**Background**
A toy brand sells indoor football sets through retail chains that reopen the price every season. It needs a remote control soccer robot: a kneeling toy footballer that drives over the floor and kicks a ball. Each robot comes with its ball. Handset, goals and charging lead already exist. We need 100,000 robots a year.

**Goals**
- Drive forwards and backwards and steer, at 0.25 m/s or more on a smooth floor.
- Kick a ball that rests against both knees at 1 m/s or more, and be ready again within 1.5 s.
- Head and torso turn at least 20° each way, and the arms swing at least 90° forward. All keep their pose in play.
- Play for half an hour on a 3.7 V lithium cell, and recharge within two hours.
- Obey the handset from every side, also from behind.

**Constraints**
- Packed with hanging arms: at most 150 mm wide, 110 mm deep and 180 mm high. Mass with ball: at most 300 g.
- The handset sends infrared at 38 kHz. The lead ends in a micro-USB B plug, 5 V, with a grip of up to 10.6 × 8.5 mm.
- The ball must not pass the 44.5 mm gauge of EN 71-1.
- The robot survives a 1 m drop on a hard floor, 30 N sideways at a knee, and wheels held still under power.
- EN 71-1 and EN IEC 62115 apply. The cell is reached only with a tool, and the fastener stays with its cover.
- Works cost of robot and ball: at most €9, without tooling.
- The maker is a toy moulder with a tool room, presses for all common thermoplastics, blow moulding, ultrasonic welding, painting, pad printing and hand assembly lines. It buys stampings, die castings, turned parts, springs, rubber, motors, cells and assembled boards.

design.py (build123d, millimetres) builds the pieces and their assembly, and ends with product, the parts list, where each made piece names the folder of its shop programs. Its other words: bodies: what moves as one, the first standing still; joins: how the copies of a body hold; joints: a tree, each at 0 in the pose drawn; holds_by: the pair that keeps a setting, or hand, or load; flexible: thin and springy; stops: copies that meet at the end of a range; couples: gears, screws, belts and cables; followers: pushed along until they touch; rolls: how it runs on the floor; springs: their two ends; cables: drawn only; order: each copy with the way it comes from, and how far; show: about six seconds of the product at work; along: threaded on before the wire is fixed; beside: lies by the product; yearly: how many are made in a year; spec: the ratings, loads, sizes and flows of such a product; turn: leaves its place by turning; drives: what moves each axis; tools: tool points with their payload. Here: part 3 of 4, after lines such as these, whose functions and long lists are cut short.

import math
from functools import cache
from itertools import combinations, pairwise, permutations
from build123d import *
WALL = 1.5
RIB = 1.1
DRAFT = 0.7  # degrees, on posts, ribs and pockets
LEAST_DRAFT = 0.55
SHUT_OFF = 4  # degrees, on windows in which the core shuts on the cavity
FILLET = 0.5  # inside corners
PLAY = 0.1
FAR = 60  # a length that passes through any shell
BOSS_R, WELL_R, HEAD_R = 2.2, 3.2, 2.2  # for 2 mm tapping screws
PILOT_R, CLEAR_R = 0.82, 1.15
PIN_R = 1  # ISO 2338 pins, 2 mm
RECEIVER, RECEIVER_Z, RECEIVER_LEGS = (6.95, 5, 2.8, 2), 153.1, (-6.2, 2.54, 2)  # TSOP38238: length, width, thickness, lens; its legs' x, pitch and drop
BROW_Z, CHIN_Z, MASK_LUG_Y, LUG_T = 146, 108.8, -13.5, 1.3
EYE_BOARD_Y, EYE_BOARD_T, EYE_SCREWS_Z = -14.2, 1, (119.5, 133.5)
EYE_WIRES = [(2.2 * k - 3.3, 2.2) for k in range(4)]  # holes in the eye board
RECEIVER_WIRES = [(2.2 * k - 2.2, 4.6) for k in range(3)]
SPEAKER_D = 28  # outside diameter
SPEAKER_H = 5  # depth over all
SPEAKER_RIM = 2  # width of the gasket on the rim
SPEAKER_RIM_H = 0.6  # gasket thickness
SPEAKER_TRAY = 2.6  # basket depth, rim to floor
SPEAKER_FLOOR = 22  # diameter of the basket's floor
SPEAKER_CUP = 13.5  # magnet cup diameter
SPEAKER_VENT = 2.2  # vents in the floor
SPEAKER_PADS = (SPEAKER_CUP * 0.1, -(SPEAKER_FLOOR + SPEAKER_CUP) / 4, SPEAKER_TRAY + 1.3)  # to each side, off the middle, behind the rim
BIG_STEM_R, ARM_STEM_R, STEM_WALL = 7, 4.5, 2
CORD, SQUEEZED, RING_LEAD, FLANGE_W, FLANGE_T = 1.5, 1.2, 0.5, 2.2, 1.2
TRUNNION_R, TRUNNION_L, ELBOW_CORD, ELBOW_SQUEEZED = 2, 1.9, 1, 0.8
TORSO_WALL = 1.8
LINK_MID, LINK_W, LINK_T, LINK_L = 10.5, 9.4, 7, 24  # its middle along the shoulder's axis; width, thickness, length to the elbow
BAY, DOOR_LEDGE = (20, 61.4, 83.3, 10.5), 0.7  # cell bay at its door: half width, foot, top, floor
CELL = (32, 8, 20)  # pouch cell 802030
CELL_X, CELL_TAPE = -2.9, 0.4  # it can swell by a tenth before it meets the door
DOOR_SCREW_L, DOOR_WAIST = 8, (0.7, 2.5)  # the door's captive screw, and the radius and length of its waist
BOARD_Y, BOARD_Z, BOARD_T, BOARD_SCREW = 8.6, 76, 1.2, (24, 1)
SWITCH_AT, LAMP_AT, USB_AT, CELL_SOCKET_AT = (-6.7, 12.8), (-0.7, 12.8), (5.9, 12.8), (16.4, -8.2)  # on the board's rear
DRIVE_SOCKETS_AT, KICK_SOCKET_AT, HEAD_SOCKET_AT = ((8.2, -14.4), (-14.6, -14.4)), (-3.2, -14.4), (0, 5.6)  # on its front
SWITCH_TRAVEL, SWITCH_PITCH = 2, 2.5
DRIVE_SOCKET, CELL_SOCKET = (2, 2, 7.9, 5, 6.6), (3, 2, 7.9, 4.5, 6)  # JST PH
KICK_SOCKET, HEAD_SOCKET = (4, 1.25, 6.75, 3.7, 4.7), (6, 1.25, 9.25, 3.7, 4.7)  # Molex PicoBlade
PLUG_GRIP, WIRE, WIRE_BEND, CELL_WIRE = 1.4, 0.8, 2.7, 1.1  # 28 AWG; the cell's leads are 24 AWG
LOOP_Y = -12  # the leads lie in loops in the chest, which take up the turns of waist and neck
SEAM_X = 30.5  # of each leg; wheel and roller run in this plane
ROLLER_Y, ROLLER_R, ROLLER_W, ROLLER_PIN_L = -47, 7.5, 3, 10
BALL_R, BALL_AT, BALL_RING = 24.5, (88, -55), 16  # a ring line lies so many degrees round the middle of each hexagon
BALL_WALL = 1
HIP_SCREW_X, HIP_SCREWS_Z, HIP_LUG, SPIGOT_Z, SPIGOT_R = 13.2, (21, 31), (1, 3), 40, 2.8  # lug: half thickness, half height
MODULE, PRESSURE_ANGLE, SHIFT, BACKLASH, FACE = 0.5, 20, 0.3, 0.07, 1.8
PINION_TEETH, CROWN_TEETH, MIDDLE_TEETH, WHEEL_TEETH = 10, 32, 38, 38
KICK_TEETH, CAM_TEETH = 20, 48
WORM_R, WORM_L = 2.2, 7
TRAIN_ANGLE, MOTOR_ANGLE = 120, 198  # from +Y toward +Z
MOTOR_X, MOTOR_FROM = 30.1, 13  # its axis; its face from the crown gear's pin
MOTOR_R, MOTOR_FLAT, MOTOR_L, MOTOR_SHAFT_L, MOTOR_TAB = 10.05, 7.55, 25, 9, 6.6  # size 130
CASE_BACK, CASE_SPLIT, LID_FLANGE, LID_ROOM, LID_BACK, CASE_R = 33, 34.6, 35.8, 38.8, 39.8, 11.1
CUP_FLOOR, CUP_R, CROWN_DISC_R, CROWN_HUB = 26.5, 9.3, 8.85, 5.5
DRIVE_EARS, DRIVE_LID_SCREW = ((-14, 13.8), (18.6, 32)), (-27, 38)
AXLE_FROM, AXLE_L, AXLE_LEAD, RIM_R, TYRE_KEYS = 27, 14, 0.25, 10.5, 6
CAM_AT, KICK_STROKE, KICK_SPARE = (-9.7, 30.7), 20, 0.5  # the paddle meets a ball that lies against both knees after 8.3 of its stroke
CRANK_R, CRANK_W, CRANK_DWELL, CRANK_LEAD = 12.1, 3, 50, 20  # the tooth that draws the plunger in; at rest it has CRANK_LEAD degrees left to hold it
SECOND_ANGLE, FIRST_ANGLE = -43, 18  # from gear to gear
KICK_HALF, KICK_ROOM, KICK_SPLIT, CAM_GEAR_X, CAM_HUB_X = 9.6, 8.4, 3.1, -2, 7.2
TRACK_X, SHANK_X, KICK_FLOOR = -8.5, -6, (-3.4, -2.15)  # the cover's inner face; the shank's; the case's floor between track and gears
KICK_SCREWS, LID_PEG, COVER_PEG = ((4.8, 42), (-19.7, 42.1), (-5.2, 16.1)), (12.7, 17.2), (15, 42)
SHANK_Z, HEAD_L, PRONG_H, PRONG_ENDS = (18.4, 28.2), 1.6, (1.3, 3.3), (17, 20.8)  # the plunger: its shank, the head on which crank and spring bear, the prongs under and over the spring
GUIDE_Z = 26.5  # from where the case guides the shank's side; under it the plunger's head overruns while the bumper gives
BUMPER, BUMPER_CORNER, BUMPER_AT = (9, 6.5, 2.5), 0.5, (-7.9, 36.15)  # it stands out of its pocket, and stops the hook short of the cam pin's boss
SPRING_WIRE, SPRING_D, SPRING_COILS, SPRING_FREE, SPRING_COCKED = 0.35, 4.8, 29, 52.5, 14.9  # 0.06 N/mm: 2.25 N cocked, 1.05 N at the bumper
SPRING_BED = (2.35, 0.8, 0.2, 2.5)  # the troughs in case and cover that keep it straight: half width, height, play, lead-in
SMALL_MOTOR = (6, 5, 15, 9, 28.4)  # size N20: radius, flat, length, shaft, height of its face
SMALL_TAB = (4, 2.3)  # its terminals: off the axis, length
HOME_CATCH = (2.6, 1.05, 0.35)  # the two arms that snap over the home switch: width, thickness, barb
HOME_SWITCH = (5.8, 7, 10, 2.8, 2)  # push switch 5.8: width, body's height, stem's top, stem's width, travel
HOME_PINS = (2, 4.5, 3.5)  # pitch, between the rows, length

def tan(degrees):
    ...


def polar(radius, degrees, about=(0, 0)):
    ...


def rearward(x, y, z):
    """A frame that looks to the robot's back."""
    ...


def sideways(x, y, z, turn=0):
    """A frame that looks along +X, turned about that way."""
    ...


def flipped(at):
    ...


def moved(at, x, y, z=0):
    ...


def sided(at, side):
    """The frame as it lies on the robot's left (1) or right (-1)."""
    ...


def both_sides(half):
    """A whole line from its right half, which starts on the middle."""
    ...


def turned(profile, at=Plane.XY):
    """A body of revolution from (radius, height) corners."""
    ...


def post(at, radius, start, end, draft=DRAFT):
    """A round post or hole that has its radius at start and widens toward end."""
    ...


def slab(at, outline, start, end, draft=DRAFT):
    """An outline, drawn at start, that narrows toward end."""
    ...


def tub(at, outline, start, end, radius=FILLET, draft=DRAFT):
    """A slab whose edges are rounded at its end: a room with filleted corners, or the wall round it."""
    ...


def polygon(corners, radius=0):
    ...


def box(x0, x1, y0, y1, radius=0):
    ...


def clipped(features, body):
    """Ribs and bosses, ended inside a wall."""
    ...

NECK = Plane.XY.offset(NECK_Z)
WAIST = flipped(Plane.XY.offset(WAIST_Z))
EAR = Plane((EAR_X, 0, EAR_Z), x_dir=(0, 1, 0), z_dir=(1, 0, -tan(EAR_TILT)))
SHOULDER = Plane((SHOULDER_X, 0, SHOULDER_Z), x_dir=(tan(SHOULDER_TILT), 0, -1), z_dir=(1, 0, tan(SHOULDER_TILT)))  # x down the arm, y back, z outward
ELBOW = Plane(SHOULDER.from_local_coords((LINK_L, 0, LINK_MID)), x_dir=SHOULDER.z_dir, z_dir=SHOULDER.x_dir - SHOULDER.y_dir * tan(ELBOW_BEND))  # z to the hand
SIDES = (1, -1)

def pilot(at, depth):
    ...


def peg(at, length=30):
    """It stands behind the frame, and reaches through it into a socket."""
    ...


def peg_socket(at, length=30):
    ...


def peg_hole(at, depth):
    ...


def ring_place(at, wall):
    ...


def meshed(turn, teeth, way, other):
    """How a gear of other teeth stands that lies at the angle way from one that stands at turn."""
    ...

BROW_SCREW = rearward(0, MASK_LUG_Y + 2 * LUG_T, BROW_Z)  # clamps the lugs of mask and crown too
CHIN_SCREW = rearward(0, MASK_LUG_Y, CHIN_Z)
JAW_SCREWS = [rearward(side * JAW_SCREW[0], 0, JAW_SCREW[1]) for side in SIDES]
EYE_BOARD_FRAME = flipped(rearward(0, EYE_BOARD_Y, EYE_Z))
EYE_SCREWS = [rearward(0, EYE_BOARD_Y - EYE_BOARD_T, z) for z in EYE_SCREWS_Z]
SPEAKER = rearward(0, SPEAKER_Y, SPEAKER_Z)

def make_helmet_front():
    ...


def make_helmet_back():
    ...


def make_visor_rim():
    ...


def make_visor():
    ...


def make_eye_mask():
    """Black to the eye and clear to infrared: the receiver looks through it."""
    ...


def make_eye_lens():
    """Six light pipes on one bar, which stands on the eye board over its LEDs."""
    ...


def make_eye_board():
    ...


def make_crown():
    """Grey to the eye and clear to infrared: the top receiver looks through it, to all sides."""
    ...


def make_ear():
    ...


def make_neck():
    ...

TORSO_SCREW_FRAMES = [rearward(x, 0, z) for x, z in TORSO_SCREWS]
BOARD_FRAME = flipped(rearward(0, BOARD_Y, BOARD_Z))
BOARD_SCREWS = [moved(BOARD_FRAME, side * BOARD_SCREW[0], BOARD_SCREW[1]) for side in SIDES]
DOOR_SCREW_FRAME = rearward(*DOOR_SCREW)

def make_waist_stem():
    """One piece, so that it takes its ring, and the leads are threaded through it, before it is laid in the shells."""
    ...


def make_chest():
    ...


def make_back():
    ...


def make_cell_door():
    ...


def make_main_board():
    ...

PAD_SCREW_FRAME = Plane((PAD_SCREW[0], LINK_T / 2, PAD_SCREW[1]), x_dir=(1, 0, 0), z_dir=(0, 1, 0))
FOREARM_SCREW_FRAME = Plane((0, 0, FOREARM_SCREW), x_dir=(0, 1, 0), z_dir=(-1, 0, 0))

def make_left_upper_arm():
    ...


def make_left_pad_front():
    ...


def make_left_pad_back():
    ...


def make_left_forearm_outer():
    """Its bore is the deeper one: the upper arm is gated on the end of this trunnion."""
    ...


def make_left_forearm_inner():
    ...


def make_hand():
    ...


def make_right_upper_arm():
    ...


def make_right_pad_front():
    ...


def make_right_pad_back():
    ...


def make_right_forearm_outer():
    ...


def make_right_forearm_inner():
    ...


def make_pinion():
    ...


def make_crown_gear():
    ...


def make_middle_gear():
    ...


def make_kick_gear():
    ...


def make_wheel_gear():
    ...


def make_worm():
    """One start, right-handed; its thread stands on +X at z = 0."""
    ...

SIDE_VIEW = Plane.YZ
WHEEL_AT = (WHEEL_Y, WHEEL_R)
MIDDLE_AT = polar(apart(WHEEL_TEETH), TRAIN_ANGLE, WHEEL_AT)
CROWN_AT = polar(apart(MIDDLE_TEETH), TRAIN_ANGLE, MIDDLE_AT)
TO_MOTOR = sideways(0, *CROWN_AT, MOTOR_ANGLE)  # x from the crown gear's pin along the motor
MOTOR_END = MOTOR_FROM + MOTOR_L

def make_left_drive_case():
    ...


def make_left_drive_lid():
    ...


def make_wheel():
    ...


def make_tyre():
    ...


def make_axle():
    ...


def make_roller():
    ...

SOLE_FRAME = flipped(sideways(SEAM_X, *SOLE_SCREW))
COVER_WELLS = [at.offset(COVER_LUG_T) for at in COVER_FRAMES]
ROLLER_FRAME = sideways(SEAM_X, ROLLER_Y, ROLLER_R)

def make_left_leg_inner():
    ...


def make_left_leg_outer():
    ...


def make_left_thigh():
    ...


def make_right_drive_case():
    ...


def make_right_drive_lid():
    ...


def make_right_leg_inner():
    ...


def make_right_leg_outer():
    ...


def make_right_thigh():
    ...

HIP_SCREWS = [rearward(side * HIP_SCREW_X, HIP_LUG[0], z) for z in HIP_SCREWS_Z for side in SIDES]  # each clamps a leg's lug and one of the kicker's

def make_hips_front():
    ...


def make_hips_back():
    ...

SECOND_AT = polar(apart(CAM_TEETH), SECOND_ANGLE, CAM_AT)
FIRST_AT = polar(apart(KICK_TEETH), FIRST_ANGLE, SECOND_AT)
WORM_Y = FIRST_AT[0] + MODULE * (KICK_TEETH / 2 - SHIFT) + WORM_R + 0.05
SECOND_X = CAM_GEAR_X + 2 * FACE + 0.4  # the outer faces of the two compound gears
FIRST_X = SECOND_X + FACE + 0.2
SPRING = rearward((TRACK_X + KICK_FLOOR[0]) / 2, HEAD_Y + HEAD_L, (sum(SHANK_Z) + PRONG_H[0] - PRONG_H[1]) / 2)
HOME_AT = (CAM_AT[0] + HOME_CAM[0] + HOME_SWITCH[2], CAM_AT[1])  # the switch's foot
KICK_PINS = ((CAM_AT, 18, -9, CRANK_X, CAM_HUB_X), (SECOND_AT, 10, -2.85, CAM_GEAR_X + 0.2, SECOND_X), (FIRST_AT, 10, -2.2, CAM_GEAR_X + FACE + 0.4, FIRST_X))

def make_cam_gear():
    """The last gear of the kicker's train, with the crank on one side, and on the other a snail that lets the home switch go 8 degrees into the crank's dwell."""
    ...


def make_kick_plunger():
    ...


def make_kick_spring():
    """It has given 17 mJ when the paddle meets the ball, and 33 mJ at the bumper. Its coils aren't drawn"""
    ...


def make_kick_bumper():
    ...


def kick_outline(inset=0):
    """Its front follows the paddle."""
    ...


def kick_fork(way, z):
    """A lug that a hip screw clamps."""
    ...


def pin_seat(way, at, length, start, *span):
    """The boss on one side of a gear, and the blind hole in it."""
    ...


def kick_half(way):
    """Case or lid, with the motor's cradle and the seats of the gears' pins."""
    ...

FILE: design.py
def track_room():
    """Behind the case's floor: the room of plunger and crank, and the gate in the front through which the shank runs."""
    foot, top = SHANK_Z[0] - PLAY, SHANK_Z[1] + PLAY
    return [tub(SIDE_VIEW, kick_outline(RIB + PLAY), TRACK_X, KICK_FLOOR[0], FILLET, LEAST_DRAFT),
            slab(SIDE_VIEW, box(-40, CAM_AT[0], foot, top), TRACK_X, SHANK_X + PLAY, 0), slab(SIDE_VIEW, box(-40, CAM_AT[0], foot, GUIDE_Z), SHANK_X, KICK_FLOOR[0], 0)]


def rail(foot, top, start, crest):
    """A rib along the track's floor, from start to the rear wall, with a fillet at each side of its root."""
    floor, lean = KICK_FLOOR[0], (KICK_FLOOR[0] - crest) * tan(LEAST_DRAFT)
    section = polygon([(crest, foot + lean), (floor, foot), (floor, foot - 1), (floor + 0.3, foot - 1), (floor + 0.3, top + 1), (floor, top + 1), (floor, top), (crest, top - lean)])
    roots = [section.vertices().sort_by_distance((floor, z, 0))[0] for z in (foot, top)]
    return slab(Plane.XZ, section.fillet_2d(FILLET, roots), -start, -40, 0)


def spring_bed(face, way, end):
    """A trough between the plunger's prongs, on the case's floor or on the cover, in which the cocked spring lies."""
    (half, high, play, lead_in), start, middle = SPRING_BED, KICK_SPARE + 0.3, SPRING.origin
    radius = SPRING_D / 2 + play
    block = slab(SIDE_VIEW, box(middle.Y + start, middle.Y + end, middle.Z - half, middle.Z + half), face - way * 0.3, face + way * high, 0)
    return block - turned([(0, 0), (radius + 1, 0), (radius, start + lead_in), (radius, FAR), (0, FAR)], SPRING)


def track_ribs():
    """The rail under the plunger, the one over its tail, and the spring's bed and seat."""
    foot, top, root, middle = SHANK_Z[0] - PLAY, SHANK_Z[1] + PLAY, KICK_FLOOR[0] + 0.3, SPRING.origin.Z
    seat = SPRING.origin.Y + SPRING_COCKED
    return [rail(foot - RIB - PLAY, foot, -40, TRACK_X), rail(top, top + RIB, CAM_AT[0] + CRANK_R + 0.5, SHANK_X + 2 * PLAY), spring_bed(KICK_FLOOR[0], -1, SPRING_COCKED + 0.3),
            slab(SIDE_VIEW, box(seat - 0.03, 40, middle - SPRING_D / 2, middle + SPRING_D / 2), root, TRACK_X, LEAST_DRAFT)]


def make_kicker_case():
    lid_peg, cover_peg = flipped(sideways(KICK_SPLIT, *LID_PEG)), sideways(TRACK_X, *COVER_PEG)
    with BuildPart() as case:
        add(kick_half(-1))
        add(track_room(), mode=Mode.SUBTRACT)
        add(clipped(track_ribs(), slab(SIDE_VIEW, kick_outline(RIB / 2), TRACK_X, 0, 0)))
        add([post(sideways(0, *at), BOSS_R - PLAY, end, sum(KICK_FLOOR) / 2, LEAST_DRAFT) for at in KICK_SCREWS for end in (KICK_SPLIT, TRACK_X)])
        add([peg_socket(lid_peg, KICK_SPLIT - KICK_FLOOR[1] + 0.3), peg_socket(cover_peg, KICK_FLOOR[0] - TRACK_X + 0.3)])
        add(post(sideways(0, *CAM_AT), CRANK_R + 0.25, KICK_FLOOR[0] - FILLET - PLAY, KICK_FLOOR[1] + FILLET + PLAY, 0), mode=Mode.SUBTRACT)
        add([peg_hole(lid_peg, 4.5), peg_hole(cover_peg, 4.5), *(post(sideways(0, *at), CLEAR_R - 0.08, TRACK_X, KICK_SPLIT, LEAST_DRAFT) for at in KICK_SCREWS)], mode=Mode.SUBTRACT)
    return case.part


def make_kicker_cover():
    """It closes the plunger's track, and carries the cam gear's pin, the rail over the shank, the bumper's pocket and half of the spring's bed."""
    (y, z), (length, high, _), top = BUMPER_AT, BUMPER, SHANK_Z[1] + PLAY
    back, lips, gap = y - length / 2, y + length / 2 - 2.4, high / 2 + 0.03
    pocket_wall = polygon([(lips, z + gap), (lips, z + gap + RIB), (back - RIB - 0.3, z + gap + RIB), (back - RIB - 0.3, top + RIB), (CAM_AT[0] - CRANK_R - 0.5, top + RIB),
                           (CAM_AT[0] - CRANK_R - 0.5, top), (CAM_AT[0], top), (CAM_AT[0], z - gap), (back, z - gap), (back, z + gap)])
    bosses, hole = pin_seat(-1, *KICK_PINS[0])
    with BuildPart() as cover:
        add(slab(SIDE_VIEW, kick_outline(PLAY), TRACK_X, -KICK_HALF, 0))
        add(post(sideways(0, *KICK_SCREWS[-1]), BOSS_R - PLAY, TRACK_X, -KICK_HALF, 0))  # an ear under the lowest screw's head
        add(spring_bed(TRACK_X, 1, SPRING_COCKED - 0.3))
        add([*bosses, slab(SIDE_VIEW, pocket_wall, TRACK_X, SHANK_X, 0), peg(sideways(TRACK_X, *COVER_PEG), 0.5), *(kick_fork(-1, z) for z in HIP_SCREWS_Z)])
        add([hole, *(post(sideways(0, *at), CLEAR_R, -KICK_HALF, TRACK_X, 0) for at in KICK_SCREWS)], mode=Mode.SUBTRACT)
    return cover.part


def kick_wire_notch():
    return slab(SIDE_VIEW, box(-0.6, 2.6, 39, 46), KICK_SPLIT, KICK_SPLIT + 2.8, 0)


def home_pocket():
    """Two ribs in front of the home switch, and one behind it, between its rows of pins."""
    (y, z), (width, height, _, stem_w, _) = HOME_AT, HOME_SWITCH
    front = y - height - 0.03
    outlines = [*(box(front - RIB, front, *sorted((z + way * (stem_w / 2 + 0.3), z + way * (width / 2 + RIB)))) for way in SIDES), box(y + 0.03, y + 3.4, z - RIB / 2, z + RIB / 2)]
    return [slab(SIDE_VIEW, outline, KICK_ROOM + 0.3, FIRST_X + 0.3, LEAST_DRAFT) for outline in outlines]


def home_catches():
    """Two arms whose barbs keep the home switch in the lid, and the windows through which these are moulded."""
    (y, z), width, (wide, thick, barb) = HOME_AT, HOME_SWITCH[0], HOME_CATCH
    side, root, under_barb, arms, windows = width / 2 + 0.03, KICK_ROOM + 0.3, KICK_ROOM - width - 0.08, [], []
    rise = KICK_HALF + 1 - under_barb
    lean = rise * tan(SHUT_OFF)
    breadth = slab(SIDE_VIEW, box(y - wide - lean, y + lean, z - width, z + width), under_barb + rise, 0, SHUT_OFF)
    for way in SIDES:
        corners = [(root, 0), (under_barb, 0), (under_barb, -barb), (under_barb - 0.3, -barb), (under_barb - 1.3, 0.2), (under_barb - 1.3, thick - 0.1), (root, thick)]
        arms.append(slab(Plane.XZ, polygon([(x, z + way * (side + out)) for x, out in corners]), -FAR, FAR, 0) & breadth)
        blade = polygon([(x, z + way * (side + out)) for x, out in ((under_barb, 0), (under_barb, -1.2), (under_barb + rise, -1.2 - lean), (under_barb + rise, rise * tan(DRAFT)))])
        windows.append(slab(Plane.XZ, blade, -FAR, FAR, 0) & breadth)
    return arms, windows


def make_kicker_lid():
    arms, windows = home_catches()
    seats = [flipped(sideways(KICK_SPLIT, *at)) for at in KICK_SCREWS]
    with BuildPart() as lid:
        add(kick_half(1))
        add([*home_pocket(), *arms, peg(flipped(sideways(KICK_SPLIT, *LID_PEG)), KICK_ROOM - KICK_SPLIT + 0.3), *(kick_fork(1, z) for z in HIP_SCREWS_Z)])
        add([post(sideways(0, *at), BOSS_R - PLAY, end, KICK_ROOM + 0.3, LEAST_DRAFT) for at in KICK_SCREWS for end in (KICK_SPLIT, KICK_HALF + 0.4)])
        add([kick_wire_notch(), *windows, *(pilot(at, 5.95) for at in seats)], mode=Mode.SUBTRACT)
    return lid.part


# ================================================================ ball
def ball_pentagons():
    """Their middles, as unit vectors; one lies on each pole."""
    return [Vector(0, 0, way) for way in SIDES] + [Vector(*polar(2, 36 * k), (-1) ** k).normalized() for k in range(10)]


def ball_seams():
    """The 90 seams of a football, as pairs of unit vectors."""
    points = [(2 * a + b).normalized() for a, b in permutations(ball_pentagons(), 2) if (a - b).length < 1.1]
    return [(a, b) for a, b in combinations(points, 2) if (a - b).length < 0.41]


def ball_rings():
    """A fine ring line in each hexagon that reaches into the upper half."""
    middles = [a + b + c for a, b, c in combinations(ball_pentagons(), 3) if (a + b + c).length > 2.3]
    section = [polar(BALL_R - 0.12, 90 - BALL_RING), *(polar(BALL_R + 0.12, 90 - BALL_RING + way) for way in SIDES)]
    return [turned(section, Plane((0, 0, 0), z_dir=middle)) for middle in middles if middle.Z > -1]


def ball_half(rim):
    """rim: the corners of the stepped joint, from the outside in."""
    inner = BALL_R - BALL_WALL
    with BuildPart() as half:
        with BuildSketch(Plane.XZ):
            with BuildLine():
                ThreePointArc((0, BALL_R), polar(BALL_R, 45), (BALL_R, 0))
                Polyline((BALL_R, 0), *rim, polar(inner, 19))
                ThreePointArc(polar(inner, 19), polar(inner, 45), (0, inner))
                Line((0, inner), (0, BALL_R))
            make_face()
        revolve(axis=Axis.Z)
        grooves = []
        for a, b in ball_seams():
            if max(a.Z, b.Z) > 0:
                section = Plane((0, 0, 0), x_dir=a, z_dir=a.cross(a.cross(b))) * polygon([(BALL_R - 0.22, 0), (BALL_R + 0.2, 0.6), (BALL_R + 0.2, -0.6)])
                way = Axis((0, 0, 0), a.cross(b))
                grooves.append(Solid.revolve(section.rotate(way, 0.95), a.get_angle(b) - 1.9, way))
        add(grooves + ball_rings(), mode=Mode.SUBTRACT)
    return half.part


def make_ball_top():
    return ball_half([(BALL_R - BALL_WALL, 0), (BALL_R - BALL_WALL - 0.1, 1.5)])


def make_ball_bottom():
    inner = BALL_R - BALL_WALL
    return ball_half([(inner - 0.08, 0), (inner - 0.15, -1.2), (inner - 1.1, -1.2)])


# ================================================================ bought parts
UP = (Align.CENTER, Align.CENTER, Align.MIN)
DOWN = (Align.CENTER, Align.CENTER, Align.MAX)


def make_screw(length, shank=((1, 0),)):
    """Pan head tapping screw, 2 mm, cross recess."""
    with BuildPart() as screw:
        add(turned([(0, -length), (0.2, -length), (1, 1.6 - length), *shank, (1.9, 0), (1.9, 0.95), (1.3, 1.66), (0, 1.66)]))
        with Locations((0, 0, 1.66)), PolarLocations(0, 2, angular_range=180):
            Box(2, 0.45, 0.9, align=DOWN, mode=Mode.SUBTRACT)
    return screw.part


def make_door_screw():
    radius, length = DOOR_WAIST
    return make_screw(DOOR_SCREW_L, ((1, -length), (radius, -length), (radius, 0)))


def make_pin(length):
    with BuildPart() as pin:
        Cylinder(PIN_R, length, align=UP)
        chamfer(pin.edges().filter_by(GeomType.CIRCLE), 0.2)
    return pin.part


def make_o_ring(bore_r, cord):
    with BuildPart() as o_ring:
        Torus(bore_r + cord / 2, cord / 2)
    return o_ring.part


def motor_can(radius, flat, length):
    with BuildSketch() as outline:
        Circle(radius)
        Rectangle(3 * radius, 2 * flat, mode=Mode.INTERSECT)
    return slab(Plane.XY, outline.sketch.face(), 0, -length, 0)


def make_drive_motor():
    with BuildPart() as motor:
        add(motor_can(MOTOR_R, MOTOR_FLAT, MOTOR_L - 5))
        fillet(motor.faces().sort_by(Axis.Z)[-1].edges(), 0.9)
        add(motor_can(MOTOR_R - 0.5, MOTOR_FLAT - 0.5, MOTOR_L))  # end cap
        add(post(Plane.XY, 3.05, -MOTOR_L - 1.5, 1.6, 0))  # bearings
        Cylinder(PIN_R + 0.02, 5.2, mode=Mode.SUBTRACT)
        with Locations((0, 0, -MOTOR_L)), GridLocations(2 * MOTOR_TAB, 1, 2, 1):
            Box(0.4, 2, 3, align=DOWN)  # terminals
    return motor.part


def motor_shaft(radius, length):
    return turned([(0, -2.5), (radius, -2.5), (radius, length - radius / 5), (0.8 * radius, length), (0, length)])


def make_drive_shaft():
    with BuildPart() as shaft:
        add(motor_shaft(PIN_R, MOTOR_SHAFT_L))
    return shaft.part


def make_capacitor():
    """A disc with its leads spread to a motor's terminals."""
    with BuildPart() as capacitor:
        Cylinder(2.25, 2)
        fillet(capacitor.edges().filter_by(GeomType.CIRCLE), 0.8)
        Cylinder(0.25, 2 * MOTOR_TAB - 0.4, rotation=(0, 90, 0))
    return capacitor.part


def make_kick_motor():
    radius, flat, length, _, _ = SMALL_MOTOR
    with BuildPart() as motor:
        add(motor_can(radius, flat, length))
        fillet(motor.edges().filter_by(Axis.Z, reverse=True), 0.4)
        add(post(Plane.XY, 2, -length - 0.6, 1, 0))  # bearings
        Cylinder(0.52, 5.2, mode=Mode.SUBTRACT)
        with Locations((0, 0, -length)), GridLocations(2 * SMALL_TAB[0], 1, 2, 1):
            Box(0.3, 1.5, SMALL_TAB[1], align=DOWN)  # terminals
    return motor.part


def make_kick_shaft():
    with BuildPart() as shaft:
        add(motor_shaft(0.5, SMALL_MOTOR[3]))
    return shaft.part


def make_home_switch():
    (width, height, _, stem_w, travel), (pitch, rows, length) = HOME_SWITCH, HOME_PINS
    with BuildPart() as body:
        Box(width, width, height, align=UP)
        chamfer(body.faces().sort_by(Axis.Z)[-1].edges(), 0.3)
        with Locations((0, 0, height)):
            Box(stem_w + 0.1, stem_w + 0.1, travel + 1.1, align=DOWN, mode=Mode.SUBTRACT)  # the stem's guide
        with GridLocations(pitch, rows, 3, 2):
            Box(0.6, 0.3, length, align=DOWN)
    return body.part


def make_home_plunger():
    _, height, out, stem_w, _ = HOME_SWITCH
    with BuildPart() as plunger:
        with Locations((0, 0, out)):
            Box(stem_w, stem_w, out - height + 1, align=DOWN)
        chamfer(plunger.faces().sort_by(Axis.Z)[-1].edges(), 0.3)
    return plunger.part


def make_power_switch():
    with BuildPart() as body:
        Box(8.5, 3.7, 3.5, align=UP)
        with Locations((0, 0, 2.5)):
            Box(2.2 + SWITCH_TRAVEL, 1.7, 1, align=UP, mode=Mode.SUBTRACT)
        with GridLocations(SWITCH_PITCH, 1, 3, 1):
            Box(0.6, 0.4, 3.2, align=DOWN)
    return body.part


def make_power_lever():
    with BuildPart() as lever:
        with Locations((0, 0, 2.55)):
            Box(2, 1.5, 8.95, align=UP)
    return lever.part


def make_charging_socket():
    """Micro-USB B, upright."""
    mouth = both_sides(((0, -0.925), (2.7, -0.925), (3.45, -0.2), (3.45, 0.925)))
    with BuildPart() as socket:
        Box(7.5, 2.5, 5.7, align=UP)
        add(slab(Plane.XY, polygon(mouth), 5.7, 2, 0), mode=Mode.SUBTRACT)
        with Locations((0, 0.35, 0)):
            Box(5, 0.6, 4.8, align=UP)  # tongue
    return socket.part


def plug_nose(sizes, grip=0):
    """The part of a plug that enters its socket, with the rib that keys it."""
    poles, pitch, _, width, height = sizes
    half, across = poles * pitch / 2 + 0.3 + grip, width / 2 - 0.7 + grip
    outline = polygon([(-half, -across), (half, -across), (half, across), (0.5, across), (0.5, width / 2), (-0.5, width / 2), (-0.5, across), (-half, across)])
    return slab(Plane.XY, outline, 1.4, height, 0)


def make_socket(sizes):
    with BuildPart() as socket:
        Box(*sizes[2:], align=UP)
        add(plug_nose(sizes), mode=Mode.SUBTRACT)
    return socket.part


def make_plug(sizes):
    poles, pitch, _, width, height = sizes
    with BuildPart() as plug:
        add(plug_nose(sizes, 0.015))
        with Locations((0, 0, height)):
            Box(poles * pitch + 1.6, width - 0.6, PLUG_GRIP, align=UP)
    return plug.part

def make_top_receiver():
    """Lens up, with its legs bent down."""
    (length, width, thick, lens), (x, pitch, drop) = RECEIVER, RECEIVER_LEGS
    with BuildPart() as receiver:
        with Locations((width / 2 - length / 2, 0, 0)):
            Box(length, width, thick, align=UP)
        with Locations((0, 0, thick)):
            Sphere(lens)
        leg = polygon([(-4, 1.1), (-4, 1.4), (x - 0.15, 1.4), (x - 0.15, -drop), (x + 0.15, -drop), (x + 0.15, 1.1)])
        add([slab(Plane.XZ, leg, k * pitch - 0.2, k * pitch + 0.2, 0) for k in (-1, 0, 1)])
    return receiver.part


def make_speaker_basket():
    a, b, g = SPEAKER_D / 2 - SPEAKER_RIM - 0.8, SPEAKER_FLOOR / 2, -SPEAKER_RIM_H
    with BuildPart() as basket:
        with BuildSketch(Plane.XZ):  # 0.5 mm sheet, pressed to a tray with a flat rim
            with BuildLine():
                Polyline((0, -SPEAKER_TRAY), (b, -SPEAKER_TRAY), (a, g), (SPEAKER_D / 2, g), (SPEAKER_D / 2, g - 0.5), (a + 0.5, g - 0.5), (b + 0.4, -SPEAKER_TRAY - 0.5), (0, -SPEAKER_TRAY - 0.5), close=True)
            make_face()
        revolve(axis=Axis.Z)
        with PolarLocations((SPEAKER_CUP + SPEAKER_FLOOR) / 4, 6):
            Cylinder(SPEAKER_VENT / 2, 100, mode=Mode.SUBTRACT)
        with Locations((0, 0, -SPEAKER_H)):
            Cylinder(SPEAKER_CUP / 2, SPEAKER_H - SPEAKER_TRAY, align=(Align.CENTER, Align.CENTER, Align.MIN))  # the magnet in its cup
        fillet(basket.edges().group_by(Axis.Z)[0], 0.5)
    return basket.part


def make_speaker_cone():
    a, g, c = SPEAKER_D / 2 - SPEAKER_RIM, -SPEAKER_RIM_H, SPEAKER_CUP * 0.36
    roll, low = 0.07 * SPEAKER_D, -SPEAKER_TRAY + 0.6
    with BuildPart() as cone:
        with BuildSketch(Plane.XZ):  # rim, roll, cone and dome: one curve drawn twice, 0.25 mm apart
            with BuildLine():
                for up in (0, 0.25):
                    Line((a - 0.02, g + up), (a - 0.8, g + up))
                    ThreePointArc((a - 0.8, g + up), (a - 0.8 - roll / 2, g + up + 0.1 * roll), (a - 0.8 - roll, g + up))
                    Line((a - 0.8 - roll, g + up), (c, low + up))
                    ThreePointArc((c, low + up), (c / 2, low + up + 0.19 * c), (0, low + up + 0.25 * c))
                Line((a - 0.02, g), (a - 0.02, g + 0.25))
                Line((0, low + 0.25 * c), (0, low + 0.25 * c + 0.25))
            make_face()
        revolve(axis=Axis.Z)
    return cone.part


def make_speaker_gasket():
    with BuildPart() as gasket:
        Cylinder(SPEAKER_D / 2, SPEAKER_RIM_H, align=(Align.CENTER, Align.CENTER, Align.MAX))
        Cylinder(SPEAKER_D / 2 - SPEAKER_RIM, SPEAKER_RIM_H, align=(Align.CENTER, Align.CENTER, Align.MAX), mode=Mode.SUBTRACT)
    return gasket.part


def make_speaker_terminals():
    wide = (SPEAKER_FLOOR - SPEAKER_CUP) / 2 - 0.6
    with BuildPart() as terminals:
        with Locations((0, -(SPEAKER_FLOOR + SPEAKER_CUP) / 4, -SPEAKER_TRAY - 0.5)):
            Box(SPEAKER_CUP * 0.38, wide, 0.6, align=(Align.CENTER, Align.CENTER, Align.MAX))
        with Locations((-SPEAKER_CUP * 0.1, -(SPEAKER_FLOOR + SPEAKER_CUP) / 4, -SPEAKER_TRAY - 1.1), (SPEAKER_CUP * 0.1, -(SPEAKER_FLOOR + SPEAKER_CUP) / 4, -SPEAKER_TRAY - 1.1)):
            Cylinder(min(wide, SPEAKER_CUP * 0.2) * 0.4, 0.2, align=(Align.CENTER, Align.CENTER, Align.MAX))  # solder
    return terminals.part


def make_cell():
    length, thick, width = CELL
    with BuildPart() as cell:
        with Locations((-2.25, 0, 0)):
            Box(length - 4.5, width, thick, align=UP)
        fillet(cell.edges().filter_by(Axis.X), 2)
        Box(length, width - 4, 3.6, align=UP)  # protection board, under tape
    return cell.part


def make_cell_tape():
    with BuildPart() as tape:
        with Locations((-2.25, 0, 0)):
            Box(CELL[0] - 6, CELL[2] - 5, CELL_TAPE, align=DOWN)
    return tape.part


# ================================================================ places
def pair(at):
    return [sided(at, side) for side in SIDES]


def within(frame, at):
    """A frame that is given in another one."""
    return Plane(frame.location * at.location)


def on_board(face, at, turn=0):
    """A place on the main board's front (1) or rear (-1), turned about its normal."""
    x, y = at
    return Plane(BOARD_FRAME.from_local_coords((x, y, BOARD_T * (face > 0))), x_dir=(math.cos(math.radians(turn)), 0, math.sin(math.radians(turn))), z_dir=(0, -face, 0))


# Each gear is turned so that its teeth lie in the gaps of the one before
CROWN_TURN = MOTOR_ANGLE + 180 / CROWN_TEETH
MIDDLE_TURN = meshed(CROWN_TURN, PINION_TEETH, TRAIN_ANGLE + 180, MIDDLE_TEETH)
WHEEL_TURN = meshed(MIDDLE_TURN, PINION_TEETH, TRAIN_ANGLE + 180, WHEEL_TEETH)
SECOND_TURN = meshed(0, CAM_TEETH, SECOND_ANGLE, PINION_TEETH)
FIRST_TURN = meshed(SECOND_TURN, KICK_TEETH, FIRST_ANGLE, PINION_TEETH)
WORM_TURN = -90 - KICK_TEETH * (FIRST_TURN + 180 / KICK_TEETH) - 360 * WORM_L / 2 / (math.pi * MODULE)

DRIVE_MOTOR = Plane(TO_MOTOR.from_local_coords((MOTOR_FROM, 0, MOTOR_X)), x_dir=TO_MOTOR.y_dir, z_dir=-TO_MOTOR.x_dir)
PINION = Plane(DRIVE_MOTOR.offset(2.5).origin, x_dir=(1, 0, 0), z_dir=DRIVE_MOTOR.z_dir)
CROWN_GEAR = sideways(CASE_SPLIT - PLAY, *CROWN_AT, CROWN_TURN)
MIDDLE_GEAR = sideways(CASE_SPLIT + 2 * PLAY, *MIDDLE_AT, MIDDLE_TURN)
WHEEL_GEAR = sideways(LID_ROOM - 2 * PLAY - FACE, *WHEEL_AT, WHEEL_TURN)
WHEEL = sideways(SEAM_X, *WHEEL_AT)
CAM_GEAR = sideways(0, *CAM_AT)
SECOND_GEAR = flipped(sideways(SECOND_X, *SECOND_AT, SECOND_TURN))
FIRST_GEAR = flipped(sideways(FIRST_X, *FIRST_AT, FIRST_TURN))
KICK_MOTOR = Plane((KICK_SPLIT, WORM_Y, SMALL_MOTOR[4]), x_dir=(0, 1, 0), z_dir=(0, 0, -1))
WORM = Plane((KICK_SPLIT, WORM_Y, FIRST_AT[1] - WORM_L / 2), x_dir=(*polar(1, WORM_TURN), 0), z_dir=(0, 0, 1))
HOME = flipped(rearward(KICK_ROOM - HOME_SWITCH[0] / 2, *HOME_AT))
ELBOW_RINGS = [within(ELBOW, sideways(way * (LINK_W + ELBOW_SQUEEZED) / 2, 0, 0)) for way in SIDES]
SPEAKER_PLACE = Plane(SPEAKER.origin, x_dir=(-1, 0, 0), z_dir=SPEAKER.z_dir)
CELL_PLACE = rearward(CELL_X, BAY[3] + CELL_TAPE, (BAY[1] + BAY[2]) / 2)
POWER_SWITCH = on_board(-1, SWITCH_AT)
DRIVE_SOCKETS = [on_board(1, at) for at in DRIVE_SOCKETS_AT]
KICK_PLUG, HEAD_PLUG, CELL_PLUG = on_board(1, KICK_SOCKET_AT), on_board(1, HEAD_SOCKET_AT), on_board(-1, CELL_SOCKET_AT, 90)
BALL = Plane((*BALL_AT, BALL_R))

SCREWS = {
    "mask": (8, [CHIN_SCREW.offset(LUG_T)]),
    "eye board": (8, [at.offset(EYE_BOARD_T) for at in EYE_SCREWS]),
    "jaw": (8, [at.offset(WALL) for at in JAW_SCREWS]),
    "brow": (10, [BROW_SCREW.offset(WALL)]),
    "torso": (8, [at.offset(WALL) for at in TORSO_SCREW_FRAMES]),
    "main board": (8, [at.offset(BOARD_T) for at in BOARD_SCREWS]),
    "pad": (8, pair(within(SHOULDER, PAD_SCREW_FRAME.offset(WALL)))),
    "forearm": (8, pair(within(ELBOW, FOREARM_SCREW_FRAME.offset(WALL)))),
    "drive lid": (8, pair(sideways(LID_FLANGE, *DRIVE_LID_SCREW))),
    "drive": (10, [at for ear in DRIVE_EARS for at in pair(sideways(LID_FLANGE, *ear))]),
    "sole": (8, pair(SOLE_FRAME.offset(WALL))),
    "thigh": (10, [at for seat in COVER_WELLS for at in pair(seat.offset(WALL))]),
    "hips": (12, [at.offset(WALL) for at in HIP_SCREWS]),
    "kicker": (18, [flipped(sideways(-KICK_HALF, *at)) for at in KICK_SCREWS]),
}


def screw_seats(length):
    return [at for size, seats in SCREWS.values() if size == length for at in seats]


if __name__ == "__main__":
    here = Location()
    ear, hand, pinion, crown_gear, middle_gear, wheel_gear, kick_gear = make_ear(), make_hand(), make_pinion(), make_crown_gear(), make_middle_gear(), make_wheel_gear(), make_kick_gear()
    wheel, tyre, axle, roller = make_wheel(), make_tyre(), make_axle(), make_roller()
    drive_motor, drive_shaft, capacitor = make_drive_motor(), make_drive_shaft(), make_capacitor()
    drive_socket, drive_plug = make_socket(DRIVE_SOCKET), make_plug(DRIVE_SOCKET)
    big_ring, arm_ring, elbow_ring = make_o_ring(BIG_STEM_R, CORD), make_o_ring(ARM_STEM_R, CORD), make_o_ring(TRUNNION_R, ELBOW_CORD)
    screw_8, screw_10, screw_12, screw_18 = make_screw(8), make_screw(10), make_screw(12), make_screw(18)
    pin_8, pin_10, pin_12, pin_18 = make_pin(8), make_pin(10), make_pin(12), make_pin(18)
    (left_shoulder, right_shoulder), (left_elbow, right_elbow) = pair(SHOULDER), pair(ELBOW)

    assembly = Compound(children=[
        here * make_hips_front(),  # Hips front-1
        here * make_hips_back(),  # Hips back-1
        here * make_left_leg_inner(),  # Left leg inner-1
        here * make_left_leg_outer(),  # Left leg outer-1
        here * make_left_thigh(),  # Left thigh-1
        here * make_left_drive_case(),  # Left drive case-1
        here * make_left_drive_lid(),  # Left drive lid-1
        here * make_right_leg_inner(),  # Right leg inner-1
        here * make_right_leg_outer(),  # Right leg outer-1
        here * make_right_thigh(),  # Right thigh-1
        here * make_right_drive_case(),  # Right drive case-1
        here * make_right_drive_lid(),  # Right drive lid-1
        *[at.location * drive_motor for at in pair(DRIVE_MOTOR)],  # Drive motor
        *[at.location * drive_shaft for at in pair(DRIVE_MOTOR)],  # Drive motor shaft
        *[at.location * capacitor for at in pair(DRIVE_MOTOR.offset(-MOTOR_L - 2.6))],  # Capacitor
        *[at.location * pinion for at in pair(PINION)],  # Pinion
        *[at.location * crown_gear for at in pair(CROWN_GEAR)],  # Crown gear
        *[at.location * middle_gear for at in pair(MIDDLE_GEAR)],  # Middle gear
        *[at.location * wheel_gear for at in pair(WHEEL_GEAR)],  # Wheel gear
        *[at.location * pin_12 for at in pair(sideways(CUP_FLOOR - 0.3, *CROWN_AT))],  # Crown gear pin
        *[at.location * pin_8 for at in pair(sideways(CASE_BACK + 0.6, *MIDDLE_AT))],  # Middle gear pin
        *[at.location * axle for at in pair(sideways(AXLE_FROM, *WHEEL_AT))],  # Axle
        *[at.location * wheel for at in pair(WHEEL)],  # Wheel
        *[at.location * tyre for at in pair(WHEEL)],  # Tyre
        *[at.location * roller for at in pair(ROLLER_FRAME)],  # Roller
        *[at.location * pin_10 for at in pair(ROLLER_FRAME.offset(-ROLLER_PIN_L / 2))],  # Roller pin
        here * make_kicker_case(),  # Kicker case-1
        here * make_kicker_lid(),  # Kicker lid-1
        here * make_kicker_cover(),  # Kicker cover-1
        KICK_MOTOR.location * make_kick_motor(),  # Kick motor-1
        KICK_MOTOR.location * make_kick_shaft(),  # Kick motor shaft-1
        WORM.location * make_worm(),  # Worm-1
        *[at.location * kick_gear for at in (FIRST_GEAR, SECOND_GEAR)],  # Kick gear
        CAM_GEAR.location * make_cam_gear(),  # Cam gear-1
        here * make_kick_plunger(),  # Kick plunger-1
        SPRING.location * make_kick_spring(),  # Kick spring-1
        sideways(TRACK_X, *BUMPER_AT).location * make_kick_bumper(),  # Kick bumper-1
        *[sideways(start, *at).location * pin_18 for at, _, start, *_ in KICK_PINS[:1]],  # Kicker pin
        *[sideways(start, *at).location * pin_10 for at, _, start, *_ in KICK_PINS[1:]],  # Kick gear pin
        HOME.location * make_home_switch(),  # Home switch-1
        HOME.location * make_home_plunger(),  # Home switch plunger-1
        here * make_chest(),  # Chest-1
        here * make_back(),  # Back-1
        here * make_cell_door(),  # Cell door-1
        here * make_neck(),  # Neck-1
        here * make_waist_stem(),  # Waist stem-1
        *[ring_place(at, WALL).location * big_ring for at in (WAIST, NECK)],  # Large friction ring
        BOARD_FRAME.location * make_main_board(),  # Main board-1
        POWER_SWITCH.location * make_power_switch(),  # Power switch-1
        moved(POWER_SWITCH, -SWITCH_TRAVEL / 2, 0).location * make_power_lever(),  # Power switch lever-1
        on_board(-1, USB_AT).location * make_charging_socket(),  # Charging socket-1
        *[at.location * drive_socket for at in DRIVE_SOCKETS],  # Drive socket
        *[at.location * drive_plug for at in DRIVE_SOCKETS],  # Drive plug
        KICK_PLUG.location * make_socket(KICK_SOCKET),  # Kicker socket-1
        KICK_PLUG.location * make_plug(KICK_SOCKET),  # Kicker plug-1
        HEAD_PLUG.location * make_socket(HEAD_SOCKET),  # Head socket-1
        HEAD_PLUG.location * make_plug(HEAD_SOCKET),  # Head plug-1
        CELL_PLUG.location * make_socket(CELL_SOCKET),  # Cell socket-1
        CELL_PLUG.location * make_plug(CELL_SOCKET),  # Cell plug-1
        CELL_PLACE.location * make_cell(),  # Cell-1
        CELL_PLACE.location * make_cell_tape(),  # Cell tape-1
        here * make_helmet_front(),  # Helmet front-1
        here * make_helmet_back(),  # Helmet back-1
        here * make_visor_rim(),  # Visor rim-1
        here * make_visor(),  # Visor-1
        here * make_eye_mask(),  # Eye mask-1
        here * make_eye_lens(),  # Eye lens-1
        EYE_BOARD_FRAME.location * make_eye_board(),  # Eye board-1
        here * make_crown(),  # Crown-1
        Pos(0, 0, RECEIVER_Z) * make_top_receiver(),  # Top receiver-1
        *[at.location * ear for at in pair(EAR)],  # Ear
        SPEAKER_PLACE.location * make_speaker_basket(),  # Speaker basket-1
        SPEAKER_PLACE.location * make_speaker_cone(),  # Speaker cone-1
        SPEAKER_PLACE.location * make_speaker_gasket(),  # Speaker gasket-1
        SPEAKER_PLACE.location * make_speaker_terminals(),  # Speaker terminals-1
        left_shoulder.location * make_left_upper_arm(),  # Left upper arm-1
        left_shoulder.location * make_left_pad_front(),  # Left pad front-1
        left_shoulder.location * make_left_pad_back(),  # Left pad back-1
        left_elbow.location * make_left_forearm_outer(),  # Left forearm outer-1
        left_elbow.location * make_left_forearm_inner(),  # Left forearm inner-1
        right_shoulder.location * make_right_upper_arm(),  # Right upper arm-1
        right_shoulder.location * make_right_pad_front(),  # Right pad front-1
        right_shoulder.location * make_right_pad_back(),  # Right pad back-1
        right_elbow.location * make_right_forearm_outer(),  # Right forearm outer-1
        right_elbow.location * make_right_forearm_inner(),  # Right forearm inner-1
        *[at.location * hand for at in pair(ELBOW)],  # Hand
        *[at.location * arm_ring for at in pair(ring_place(flipped(SHOULDER), TORSO_WALL))],  # Shoulder friction ring
        *[at.location * elbow_ring for ring_at in ELBOW_RINGS for at in pair(ring_at)],  # Elbow friction ring
        *[at.location * screw_8 for at in screw_seats(8)],  # Screw 2x8
        *[at.location * screw_10 for at in screw_seats(10)],  # Screw 2x10
        *[at.location * screw_12 for at in screw_seats(12)],  # Screw 2x12
        *[at.location * screw_18 for at in screw_seats(18)],  # Screw 2x18
        DOOR_SCREW_FRAME.offset(WALL).location * make_door_screw(),  # Door screw-1
        BALL.location * make_ball_top(),  # Ball top-1
        BALL.location * Rot(0, 180, 0) * make_ball_bottom(),  # Ball bottom-1
    ])


# ================================================================ product
HANDS = (("left", 1, 1), ("right", -1, 2))  # name, side, number of the copy
ACROSS, AHEAD, ABOVE = Vector(1, 0, 0), Vector(0, -1, 0), Vector(0, 0, 1)


def xyz(vector):
    return [round(v, 4) for v in Vector(vector)]


def screws(holds, number=0):
    """The copies that hold something: all of them, or those of one side."""
    length, seats = SCREWS[holds]
    first = screw_seats(length).index(seats[0]) + 1
    names = [f"Screw 2x{length}-{first + k}" for k in range(len(seats))]
    return names[number - 1::2] if number else names


def moulded(material, colour, *names):
    return {name: {"folder": name.lower().replace(" ", "_"), "material": material, "finish": f"{colour} plastic"} for name in names}


def handed(*names):
    return [f"{hand} {name}" for hand in ("Left", "Right") for name in names]


def bought(name, material, finish, grams):
    return {"bought": name, "material": material, "finish": finish, "grams": grams}


def hinge(name, on, at, axis, **more):
    return {"name": name, "type": "hinge", "on": on, "moves": name, "at": xyz(at), "axis": xyz(axis), **more}


def put(way, travel, *copies):
    return {"put": list(copies), "from": xyz(way), "travel": travel}


def first(*copies):
    return {"put": list(copies)}


def stretched(*copies):
    return {"put": list(copies), "in_place": "opened"}


def group(name, *steps):
    return {"group": name, "steps": list(steps)}


def lead(colour, *runs):
    """A wire along straight runs, given as a body and its corners, which it rounds."""
    corners = [(body, Vector(point)) for body, *points in runs for point in points]
    ways = [(b - a).normalized() for (_, a), (_, b) in zip(corners, corners[1:])]
    through = [[corners[0][0], xyz(corners[0][1]), xyz(ways[0])]]
    for (body, corner), before, after in zip(corners[1:], ways, ways[1:]):
        cut = WIRE_BEND * tan(before.get_angle(after) / 2)
        through += [[body, xyz(corner - before * cut), xyz(before)], [body, xyz(corner + after * cut), xyz(after)]]
    return {"d": WIRE, "finish": f"{colour} plastic", "through": [*through, [corners[-1][0], xyz(corners[-1][1]), xyz(ways[-1])]]}


def pole(at, sizes, number):
    """Where a wire enters a plug."""
    poles, pitch, _, _, height = sizes
    return at.from_local_coords(((number - (poles - 1) / 2) * pitch, 0, height + PLUG_GRIP))


def drive_leads(side, socket):
    leads = []
    for k, (way, colour) in enumerate(((-1, "red"), (1, "black"))):
        step, behind, end = way * WIRE / 1.8, MOTOR_END + 2.3, pole(socket, DRIVE_SOCKET, k)
        places = [(behind, way * MOTOR_TAB, MOTOR_X - 1), (behind, way * MOTOR_TAB, 26 - 2 * k), (behind, k - 13.4, 25.4 - 1.4 * k), (MOTOR_FROM + 6, k - 13.6, 24.2)]
        motor = [sided(moved(TO_MOTOR, *place), side).origin for place in places]
        hips = [(side * 24.2, -6, SPIGOT_Z - step), (side * 24.2, step, SPIGOT_Z - step), (side * 13.4, step, SPIGOT_Z - step), (side * 11.6, -2.6 + step, 45.5), (side * 2.2, -2.6 + step, 45.5)]
        leads.append(lead(colour, ("base", *motor, *hips), ("waist", (side * 2.2, -2.6 + step, 55.2 + step), (end.X, LOOP_Y, 55.5 + step), (end.X, LOOP_Y, end.Z), end)))
    return leads


def kicker_leads():
    tab_z = SMALL_MOTOR[4] + SMALL_MOTOR[2] + SMALL_TAB[1] - 0.4
    first_pin, middle_pin = (HOME.from_local_coords((x, HOME_PINS[1] / 2, -HOME_PINS[2] / 2)) for x in (-HOME_PINS[0], 0))
    starts = [("red", [(KICK_SPLIT - 0.8, WORM_Y + SMALL_TAB[0], tab_z), (KICK_SPLIT - 1.6, WORM_Y - 5, tab_z), (-1.5, 2.4, tab_z)]),
              ("black", [(KICK_SPLIT, WORM_Y - SMALL_TAB[0], tab_z), (-0.4, 2.4, tab_z)]),
              ("green", [first_pin, (3.8, 1.2, 38.6), (3.9, 1.2, 44), (1, 1, 47.5)]),
              ("white", [middle_pin, (5.2, 1.2, 38.6), (5.1, 1.2, 44), (2.2, 1, 47.5)])]
    leads = []
    for k, (colour, points) in enumerate(starts):
        end = pole(KICK_PLUG, KICK_SOCKET, k)
        leads.append(lead(colour, ("base", *points), ("waist", (*points[-1][:2], 56), (end.X, LOOP_Y, 56), (end.X, LOOP_Y, end.Z), end)))
    return leads


def head_leads():
    pads = [SPEAKER_PLACE.from_local_coords((way * SPEAKER_PADS[0], SPEAKER_PADS[1], -SPEAKER_PADS[2])) for way in SIDES]
    starts = [pads[0], *(EYE_BOARD_FRAME.from_local_coords(at) for at in EYE_WIRES), pads[1]]
    leads = []
    for k, (colour, start) in enumerate(zip(("blue", "red", "yellow", "green", "black", "blue"), starts)):
        end, y = pole(HEAD_PLUG, HEAD_SOCKET, k), 0.4 if start in pads else -0.8
        leads.append(lead(colour, ("neck", start, (start.X, y, start.Z), (0.8 * end.X, y, 111)), ("waist", (0.8 * end.X, y, 90), (end.X, LOOP_Y, 90), (end.X, LOOP_Y, end.Z), end)))
    return leads


def receiver_leads():
    """From the legs OUT, GND and VS, which follow each other from the back to the front."""
    (x, pitch, drop), leads = RECEIVER_LEGS, []
    for k, (colour, hole) in enumerate(zip(("green", "black", "red"), RECEIVER_WIRES)):
        end, y = EYE_BOARD_FRAME.from_local_coords(hole), (1 - k) * pitch
        leads.append(lead(colour, ("neck", (x, y, RECEIVER_Z - drop), (x, y, BROW_Z - 5), (end.X, -7, end.Z), end)))
    return leads


def cell_leads():
    """Each in a half circle from the plug to the rear face of the protection board."""
    leads, bend = [], 3 * CELL_WIRE
    for k, colour in enumerate(("red", "white", "black")):
        start = pole(CELL_PLUG, CELL_SOCKET, CELL_SOCKET[0] - 1 - k)
        points = ((start, -AHEAD), (start + Vector(-bend, bend, 0), -ACROSS), (start - ACROSS * 2 * bend, AHEAD), ((start.X - 2 * bend, CELL_PLACE.origin.Y + 3.6, start.Z), AHEAD))
        leads.append({"d": CELL_WIRE, "finish": f"{colour} plastic", "through": [["waist", xyz(at), xyz(way)] for at, way in points]})
    return leads


def leg_steps(hand, side, n):
    out, Hand = ACROSS * side, hand.capitalize()
    return group(
        f"{hand} leg",
        first(f"{Hand} leg inner-1"),
        group(f"{hand} drive",
              first(f"{Hand} drive case-1"),
              put(out, 20, f"Crown gear pin-{n}", f"Middle gear pin-{n}"),
              group(f"{hand} motor", first(f"Drive motor-{n}", f"Drive motor shaft-{n}"), put(sided(DRIVE_MOTOR, side).z_dir, 12, f"Pinion-{n}"), put(-sided(DRIVE_MOTOR, side).z_dir, 10, f"Capacitor-{n}")),
              put(out, 25, f"@{hand} motor"),
              put(out, 20, f"Crown gear-{n}"),
              put(out, 20, f"Middle gear-{n}"),
              group(f"{hand} axle", first(f"Axle-{n}"), put(out, 12, f"Wheel gear-{n}")),
              put(out, 25, f"@{hand} axle"),
              put(out, 20, f"{Hand} drive lid-1"),
              put(out, 15, *screws("drive lid", n)),
              group(f"{hand} wheel", first(f"Wheel-{n}"), put(out, 10, f"Tyre-{n}")),
              put(-out, 20, f"@{hand} wheel")),
        put(out, 30, f"@{hand} drive"),
        put(out, 20, *screws("drive", n)),
        put(out, 15, f"Roller pin-{n}"),
        put(out, 15, f"Roller-{n}"),
        put(out, 30, f"{Hand} leg outer-1"),
        put(ABOVE, 50, f"{Hand} thigh-1"),
        put(-out, 25, *screws("sole", n), *screws("thigh", n)))


def arm_steps(hand, side, n):
    out, Hand = sided(SHOULDER, side).z_dir, hand.capitalize()
    return group(
        f"{hand} arm",
        first(f"{Hand} upper arm-1"),
        stretched(f"Shoulder friction ring-{n}"),
        put(out, 10, f"Elbow friction ring-{n}"),
        put(-out, 10, f"Elbow friction ring-{n + 2}"),
        put(out, 20, f"{Hand} forearm outer-1"),
        put(-out, 25, f"Hand-{n}"),
        put(-out, 20, f"{Hand} forearm inner-1"),
        put(-out, 20, *screws("forearm", n)),
        put(AHEAD, 30, f"{Hand} pad front-1"),
        put(-AHEAD, 30, f"{Hand} pad back-1"),
        put(-AHEAD, 25, *screws("pad", n)))


RED, BLUE, WHITE, GREY, DARK, NATURAL = "#d01818", "#0a4aa0", "#f2f2f2", "#7a7a7c", "#303032", "#ece8dc"
DRIVE_MOTOR_NAME = "small brushed DC motor 130, 3.7 V, 13000 rpm, with knurled shaft"
KICK_MOTOR_NAME = "small brushed DC motor N20 without gearbox, 12 x 10 x 15, 3.7 V, 15000 rpm, 0.9 A at stall, with knurled shaft"
HOME_SWITCH_NAME = "PCB push switch 5.8 x 5.8, momentary, 2 mm travel, 0.1 A 30 V"
POWER_SWITCH_NAME = "slide switch SS12D00G8, SPDT, 8.5 x 3.7, 2 mm travel, lever 8, 0.5 A"
SPEAKER_NAME = "small loudspeaker 28 x 5, 32 ohm, 0.25 W"
SPEAKER_PARTS = [f"Speaker {part}-1" for part in ("basket", "cone", "gasket", "terminals")]
BOARD_PARTS = ["Power switch-1", "Charging socket-1", "Cell socket-1", "Drive socket-1", "Drive socket-2", "Kicker socket-1", "Head socket-1"]
PLUGS = ["Cell plug-1", "Drive plug-1", "Drive plug-2", "Kicker plug-1", "Head plug-1"]
DRIVE_EFFICIENCY, KICK_EFFICIENCY = 0.9**3, 0.45 * 0.9**2

product = {
    "name": "Remote control soccer robot",
    "yearly": 100000,
    "pieces": {
        **moulded("ABS", WHITE, "Helmet front", "Helmet back", *handed("leg inner", "leg outer"), "Ball top", "Ball bottom"),
        **moulded("ABS", RED, "Chest", "Back", "Cell door", *handed("pad front", "pad back", "forearm outer", "forearm inner")),
        **moulded("ABS", BLUE, "Hips front", "Hips back", *handed("thigh")),
        **moulded("ABS", GREY, "Ear", "Neck", "Waist stem", *handed("upper arm"), "Kicker case", "Kicker lid", "Kicker cover"),
        **moulded("ABS", "#b4b4b6", "Visor rim"),
        **moulded("ABS", DARK, "Hand"),
        **moulded("PC", "#2a1512 clear", "Visor"),
        **moulded("PC", "#1c100e", "Eye mask"),
        **moulded("PC", "#ffe04a", "Eye lens"),
        **moulded("PC", GREY, "Crown"),
        **moulded("acetal (POM)", NATURAL, "Pinion", "Crown gear", "Middle gear", "Wheel gear", "Worm", "Kick gear", "Cam gear"),
        **moulded("acetal (POM)", GREY, "Wheel", *handed("drive case", "drive lid")),
        **moulded("acetal (POM)", "#d8d8d8", "Roller"),
        **moulded("acetal (POM)", BLUE, "Kick plunger"),
        "Tyre": {"folder": "tyre", "material": "TPE", "finish": "#505052 rubber"},
        "Axle": {"folder": "axle", "material": "cold-heading steel C10C", "finish": "nickel"},
        "Kick spring": {"folder": "kick_spring", "material": "spring steel", "finish": "steel"},
        "Kick bumper": {"folder": "kick_bumper", "material": "rubber NBR", "finish": "black rubber"},
        "Main board": {"folder": "main_board", "material": "FR4", "finish": "green"},
        "Eye board": {"folder": "eye_board", "material": "FR4", "finish": "green"},
        "Drive motor": bought(DRIVE_MOTOR_NAME, "steel", "zinc steel", 16.6),
        "Drive motor shaft": bought(DRIVE_MOTOR_NAME, "steel", "steel", 0.27),
        "Capacitor": bought("ceramic disc capacitor 100 nF 50 V", "ceramic", "#c8862c plastic", 0.1),
        "Kick motor": bought(KICK_MOTOR_NAME, "steel", "zinc steel", 5),
        "Kick motor shaft": bought(KICK_MOTOR_NAME, "steel", "steel", 0.07),
        "Home switch": bought(HOME_SWITCH_NAME, "PA6", "black plastic", 0.4),
        "Home switch plunger": bought(HOME_SWITCH_NAME, "pom", "white plastic", 0.05),
        "Power switch": bought(POWER_SWITCH_NAME, "zinc steel", "zinc steel", 0.24),
        "Power switch lever": bought(POWER_SWITCH_NAME, "pom", "black plastic", 0.05),
        "Charging socket": bought("micro-USB B socket, upright, 5 V 1 A", "stainless steel", "nickel", 0.3),
        "Drive socket": bought("JST PH socket B2B-PH-SM4-TB, 2 poles, 2 A", "PA6", "white plastic", 0.3),
        "Drive plug": bought("JST PH plug PHR-2 with crimp contacts, 2 A", "PA6", "white plastic", 0.1),
        "Cell socket": bought("JST PH socket B3B-PH-K, 3 poles, 2 A", "PA6", "white plastic", 0.2),
        "Cell plug": bought("JST PH plug PHR-3 with crimp contacts, 2 A", "PA6", "white plastic", 0.15),
        "Kicker socket": bought("PicoBlade socket 53398-0471, 4 poles, 1 A", "PA6", "white plastic", 0.15),
        "Kicker plug": bought("PicoBlade plug 51021-0400 with crimp contacts, 1 A", "PA6", "white plastic", 0.06),
        "Head socket": bought("PicoBlade socket 53398-0671, 6 poles, 1 A", "PA6", "white plastic", 0.2),
        "Head plug": bought("PicoBlade plug 51021-0600 with crimp contacts, 1 A", "PA6", "white plastic", 0.09),
        "Speaker basket": bought(SPEAKER_NAME, "zinc steel", "zinc steel", 5.2),
        "Speaker cone": {**bought(SPEAKER_NAME, "paper or polyester film", "black", 0.16), "flexible": True},
        "Speaker gasket": bought(SPEAKER_NAME, "grey board", "grey", 0.08),
        "Speaker terminals": bought(SPEAKER_NAME, "epoxy board with solder pads", "green", 0.03),
        "Cell": bought("lithium polymer pouch cell 802030, 3.7 V, 400 mAh, 10 C, with protection board and 10k thermistor", "foil pouch, lithium polymer", "silver foil", 9.5),
        "Cell tape": bought("double-sided foam tape 26 x 15 x 0.4", "foam", "white", 0.05),
        "Top receiver": bought("infrared receiver TSOP38238, 38 kHz, 2.5 to 5.5 V", "epoxy", "black plastic", 0.3),
        "Large friction ring": {"bought": "ORING 14x1.5"},
        "Shoulder friction ring": {"bought": "ORING 9x1.5"},
        "Elbow friction ring": {"bought": "ORING 4x1"},
        **{name: {"bought": f"ISO2338 2x{length}"} for name, length in (("Roller pin", ROLLER_PIN_L), ("Middle gear pin", 8), ("Crown gear pin", 12), ("Kick gear pin", 10), ("Kicker pin", 18))},
        **{f"Screw 2x{length}": {"bought": f"TAPPING 2x{length}"} for length in (8, 10, 12, 18)},
        "Door screw": {**bought("captive pan head tapping screw 2 x 8, cross recess, with a waist of 1.4 x 2.5", "steel", "zinc steel", 0.23),
                       "threads": [{"male": True, "d": 2, "pitch": -0.8, "from": [0, 0, -DOOR_WAIST[1]], "to": [0, 0, -DOOR_SCREW_L]}]},
    },
    "bodies": {
        "base": ["Hips front-1", "Hips back-1"],
        **{f"{hand} {name}": [f"{piece}-{n}" for piece in pieces] for hand, _, n in HANDS for name, pieces in (
            ("wheel", ("Axle", "Wheel gear", "Wheel", "Tyre")), ("middle gear", ("Middle gear",)), ("crown gear", ("Crown gear",)),
            ("rotor", ("Drive motor shaft", "Pinion")), ("roller", ("Roller",)))},
        "cam": ["Cam gear-1"],
        "second gear": ["Kick gear-2"],
        "first gear": ["Kick gear-1"],
        "kick rotor": ["Kick motor shaft-1", "Worm-1"],
        "kick": ["Kick plunger-1"],
        "home": ["Home switch plunger-1"],
        "waist": ["Chest-1", "Back-1", "Cell door-1", "Neck-1", "Waist stem-1", "Large friction ring-1", "Large friction ring-2", "Main board-1", "Cell-1", "Cell tape-1",
                  *BOARD_PARTS, *PLUGS, *screws("torso"), *screws("main board"), "Door screw-1"],
        "power": ["Power switch lever-1"],
        "neck": ["Helmet front-1", "Helmet back-1", "Visor rim-1", "Visor-1", "Eye mask-1", "Eye lens-1", "Eye board-1", "Crown-1", "Top receiver-1", "Ear-1", "Ear-2", *SPEAKER_PARTS,
                 *screws("mask"), *screws("eye board"), *screws("jaw"), *screws("brow")],
        **{f"{hand} shoulder": [*(f"{hand.capitalize()} {piece}-1" for piece in ("upper arm", "pad front", "pad back")), f"Shoulder friction ring-{n}",
                                f"Elbow friction ring-{n}", f"Elbow friction ring-{n + 2}", *screws("pad", n)] for hand, _, n in HANDS},
        **{f"{hand} elbow": [f"{hand.capitalize()} forearm outer-1", f"{hand.capitalize()} forearm inner-1", f"Hand-{n}", *screws("forearm", n)] for hand, _, n in HANDS},
    },
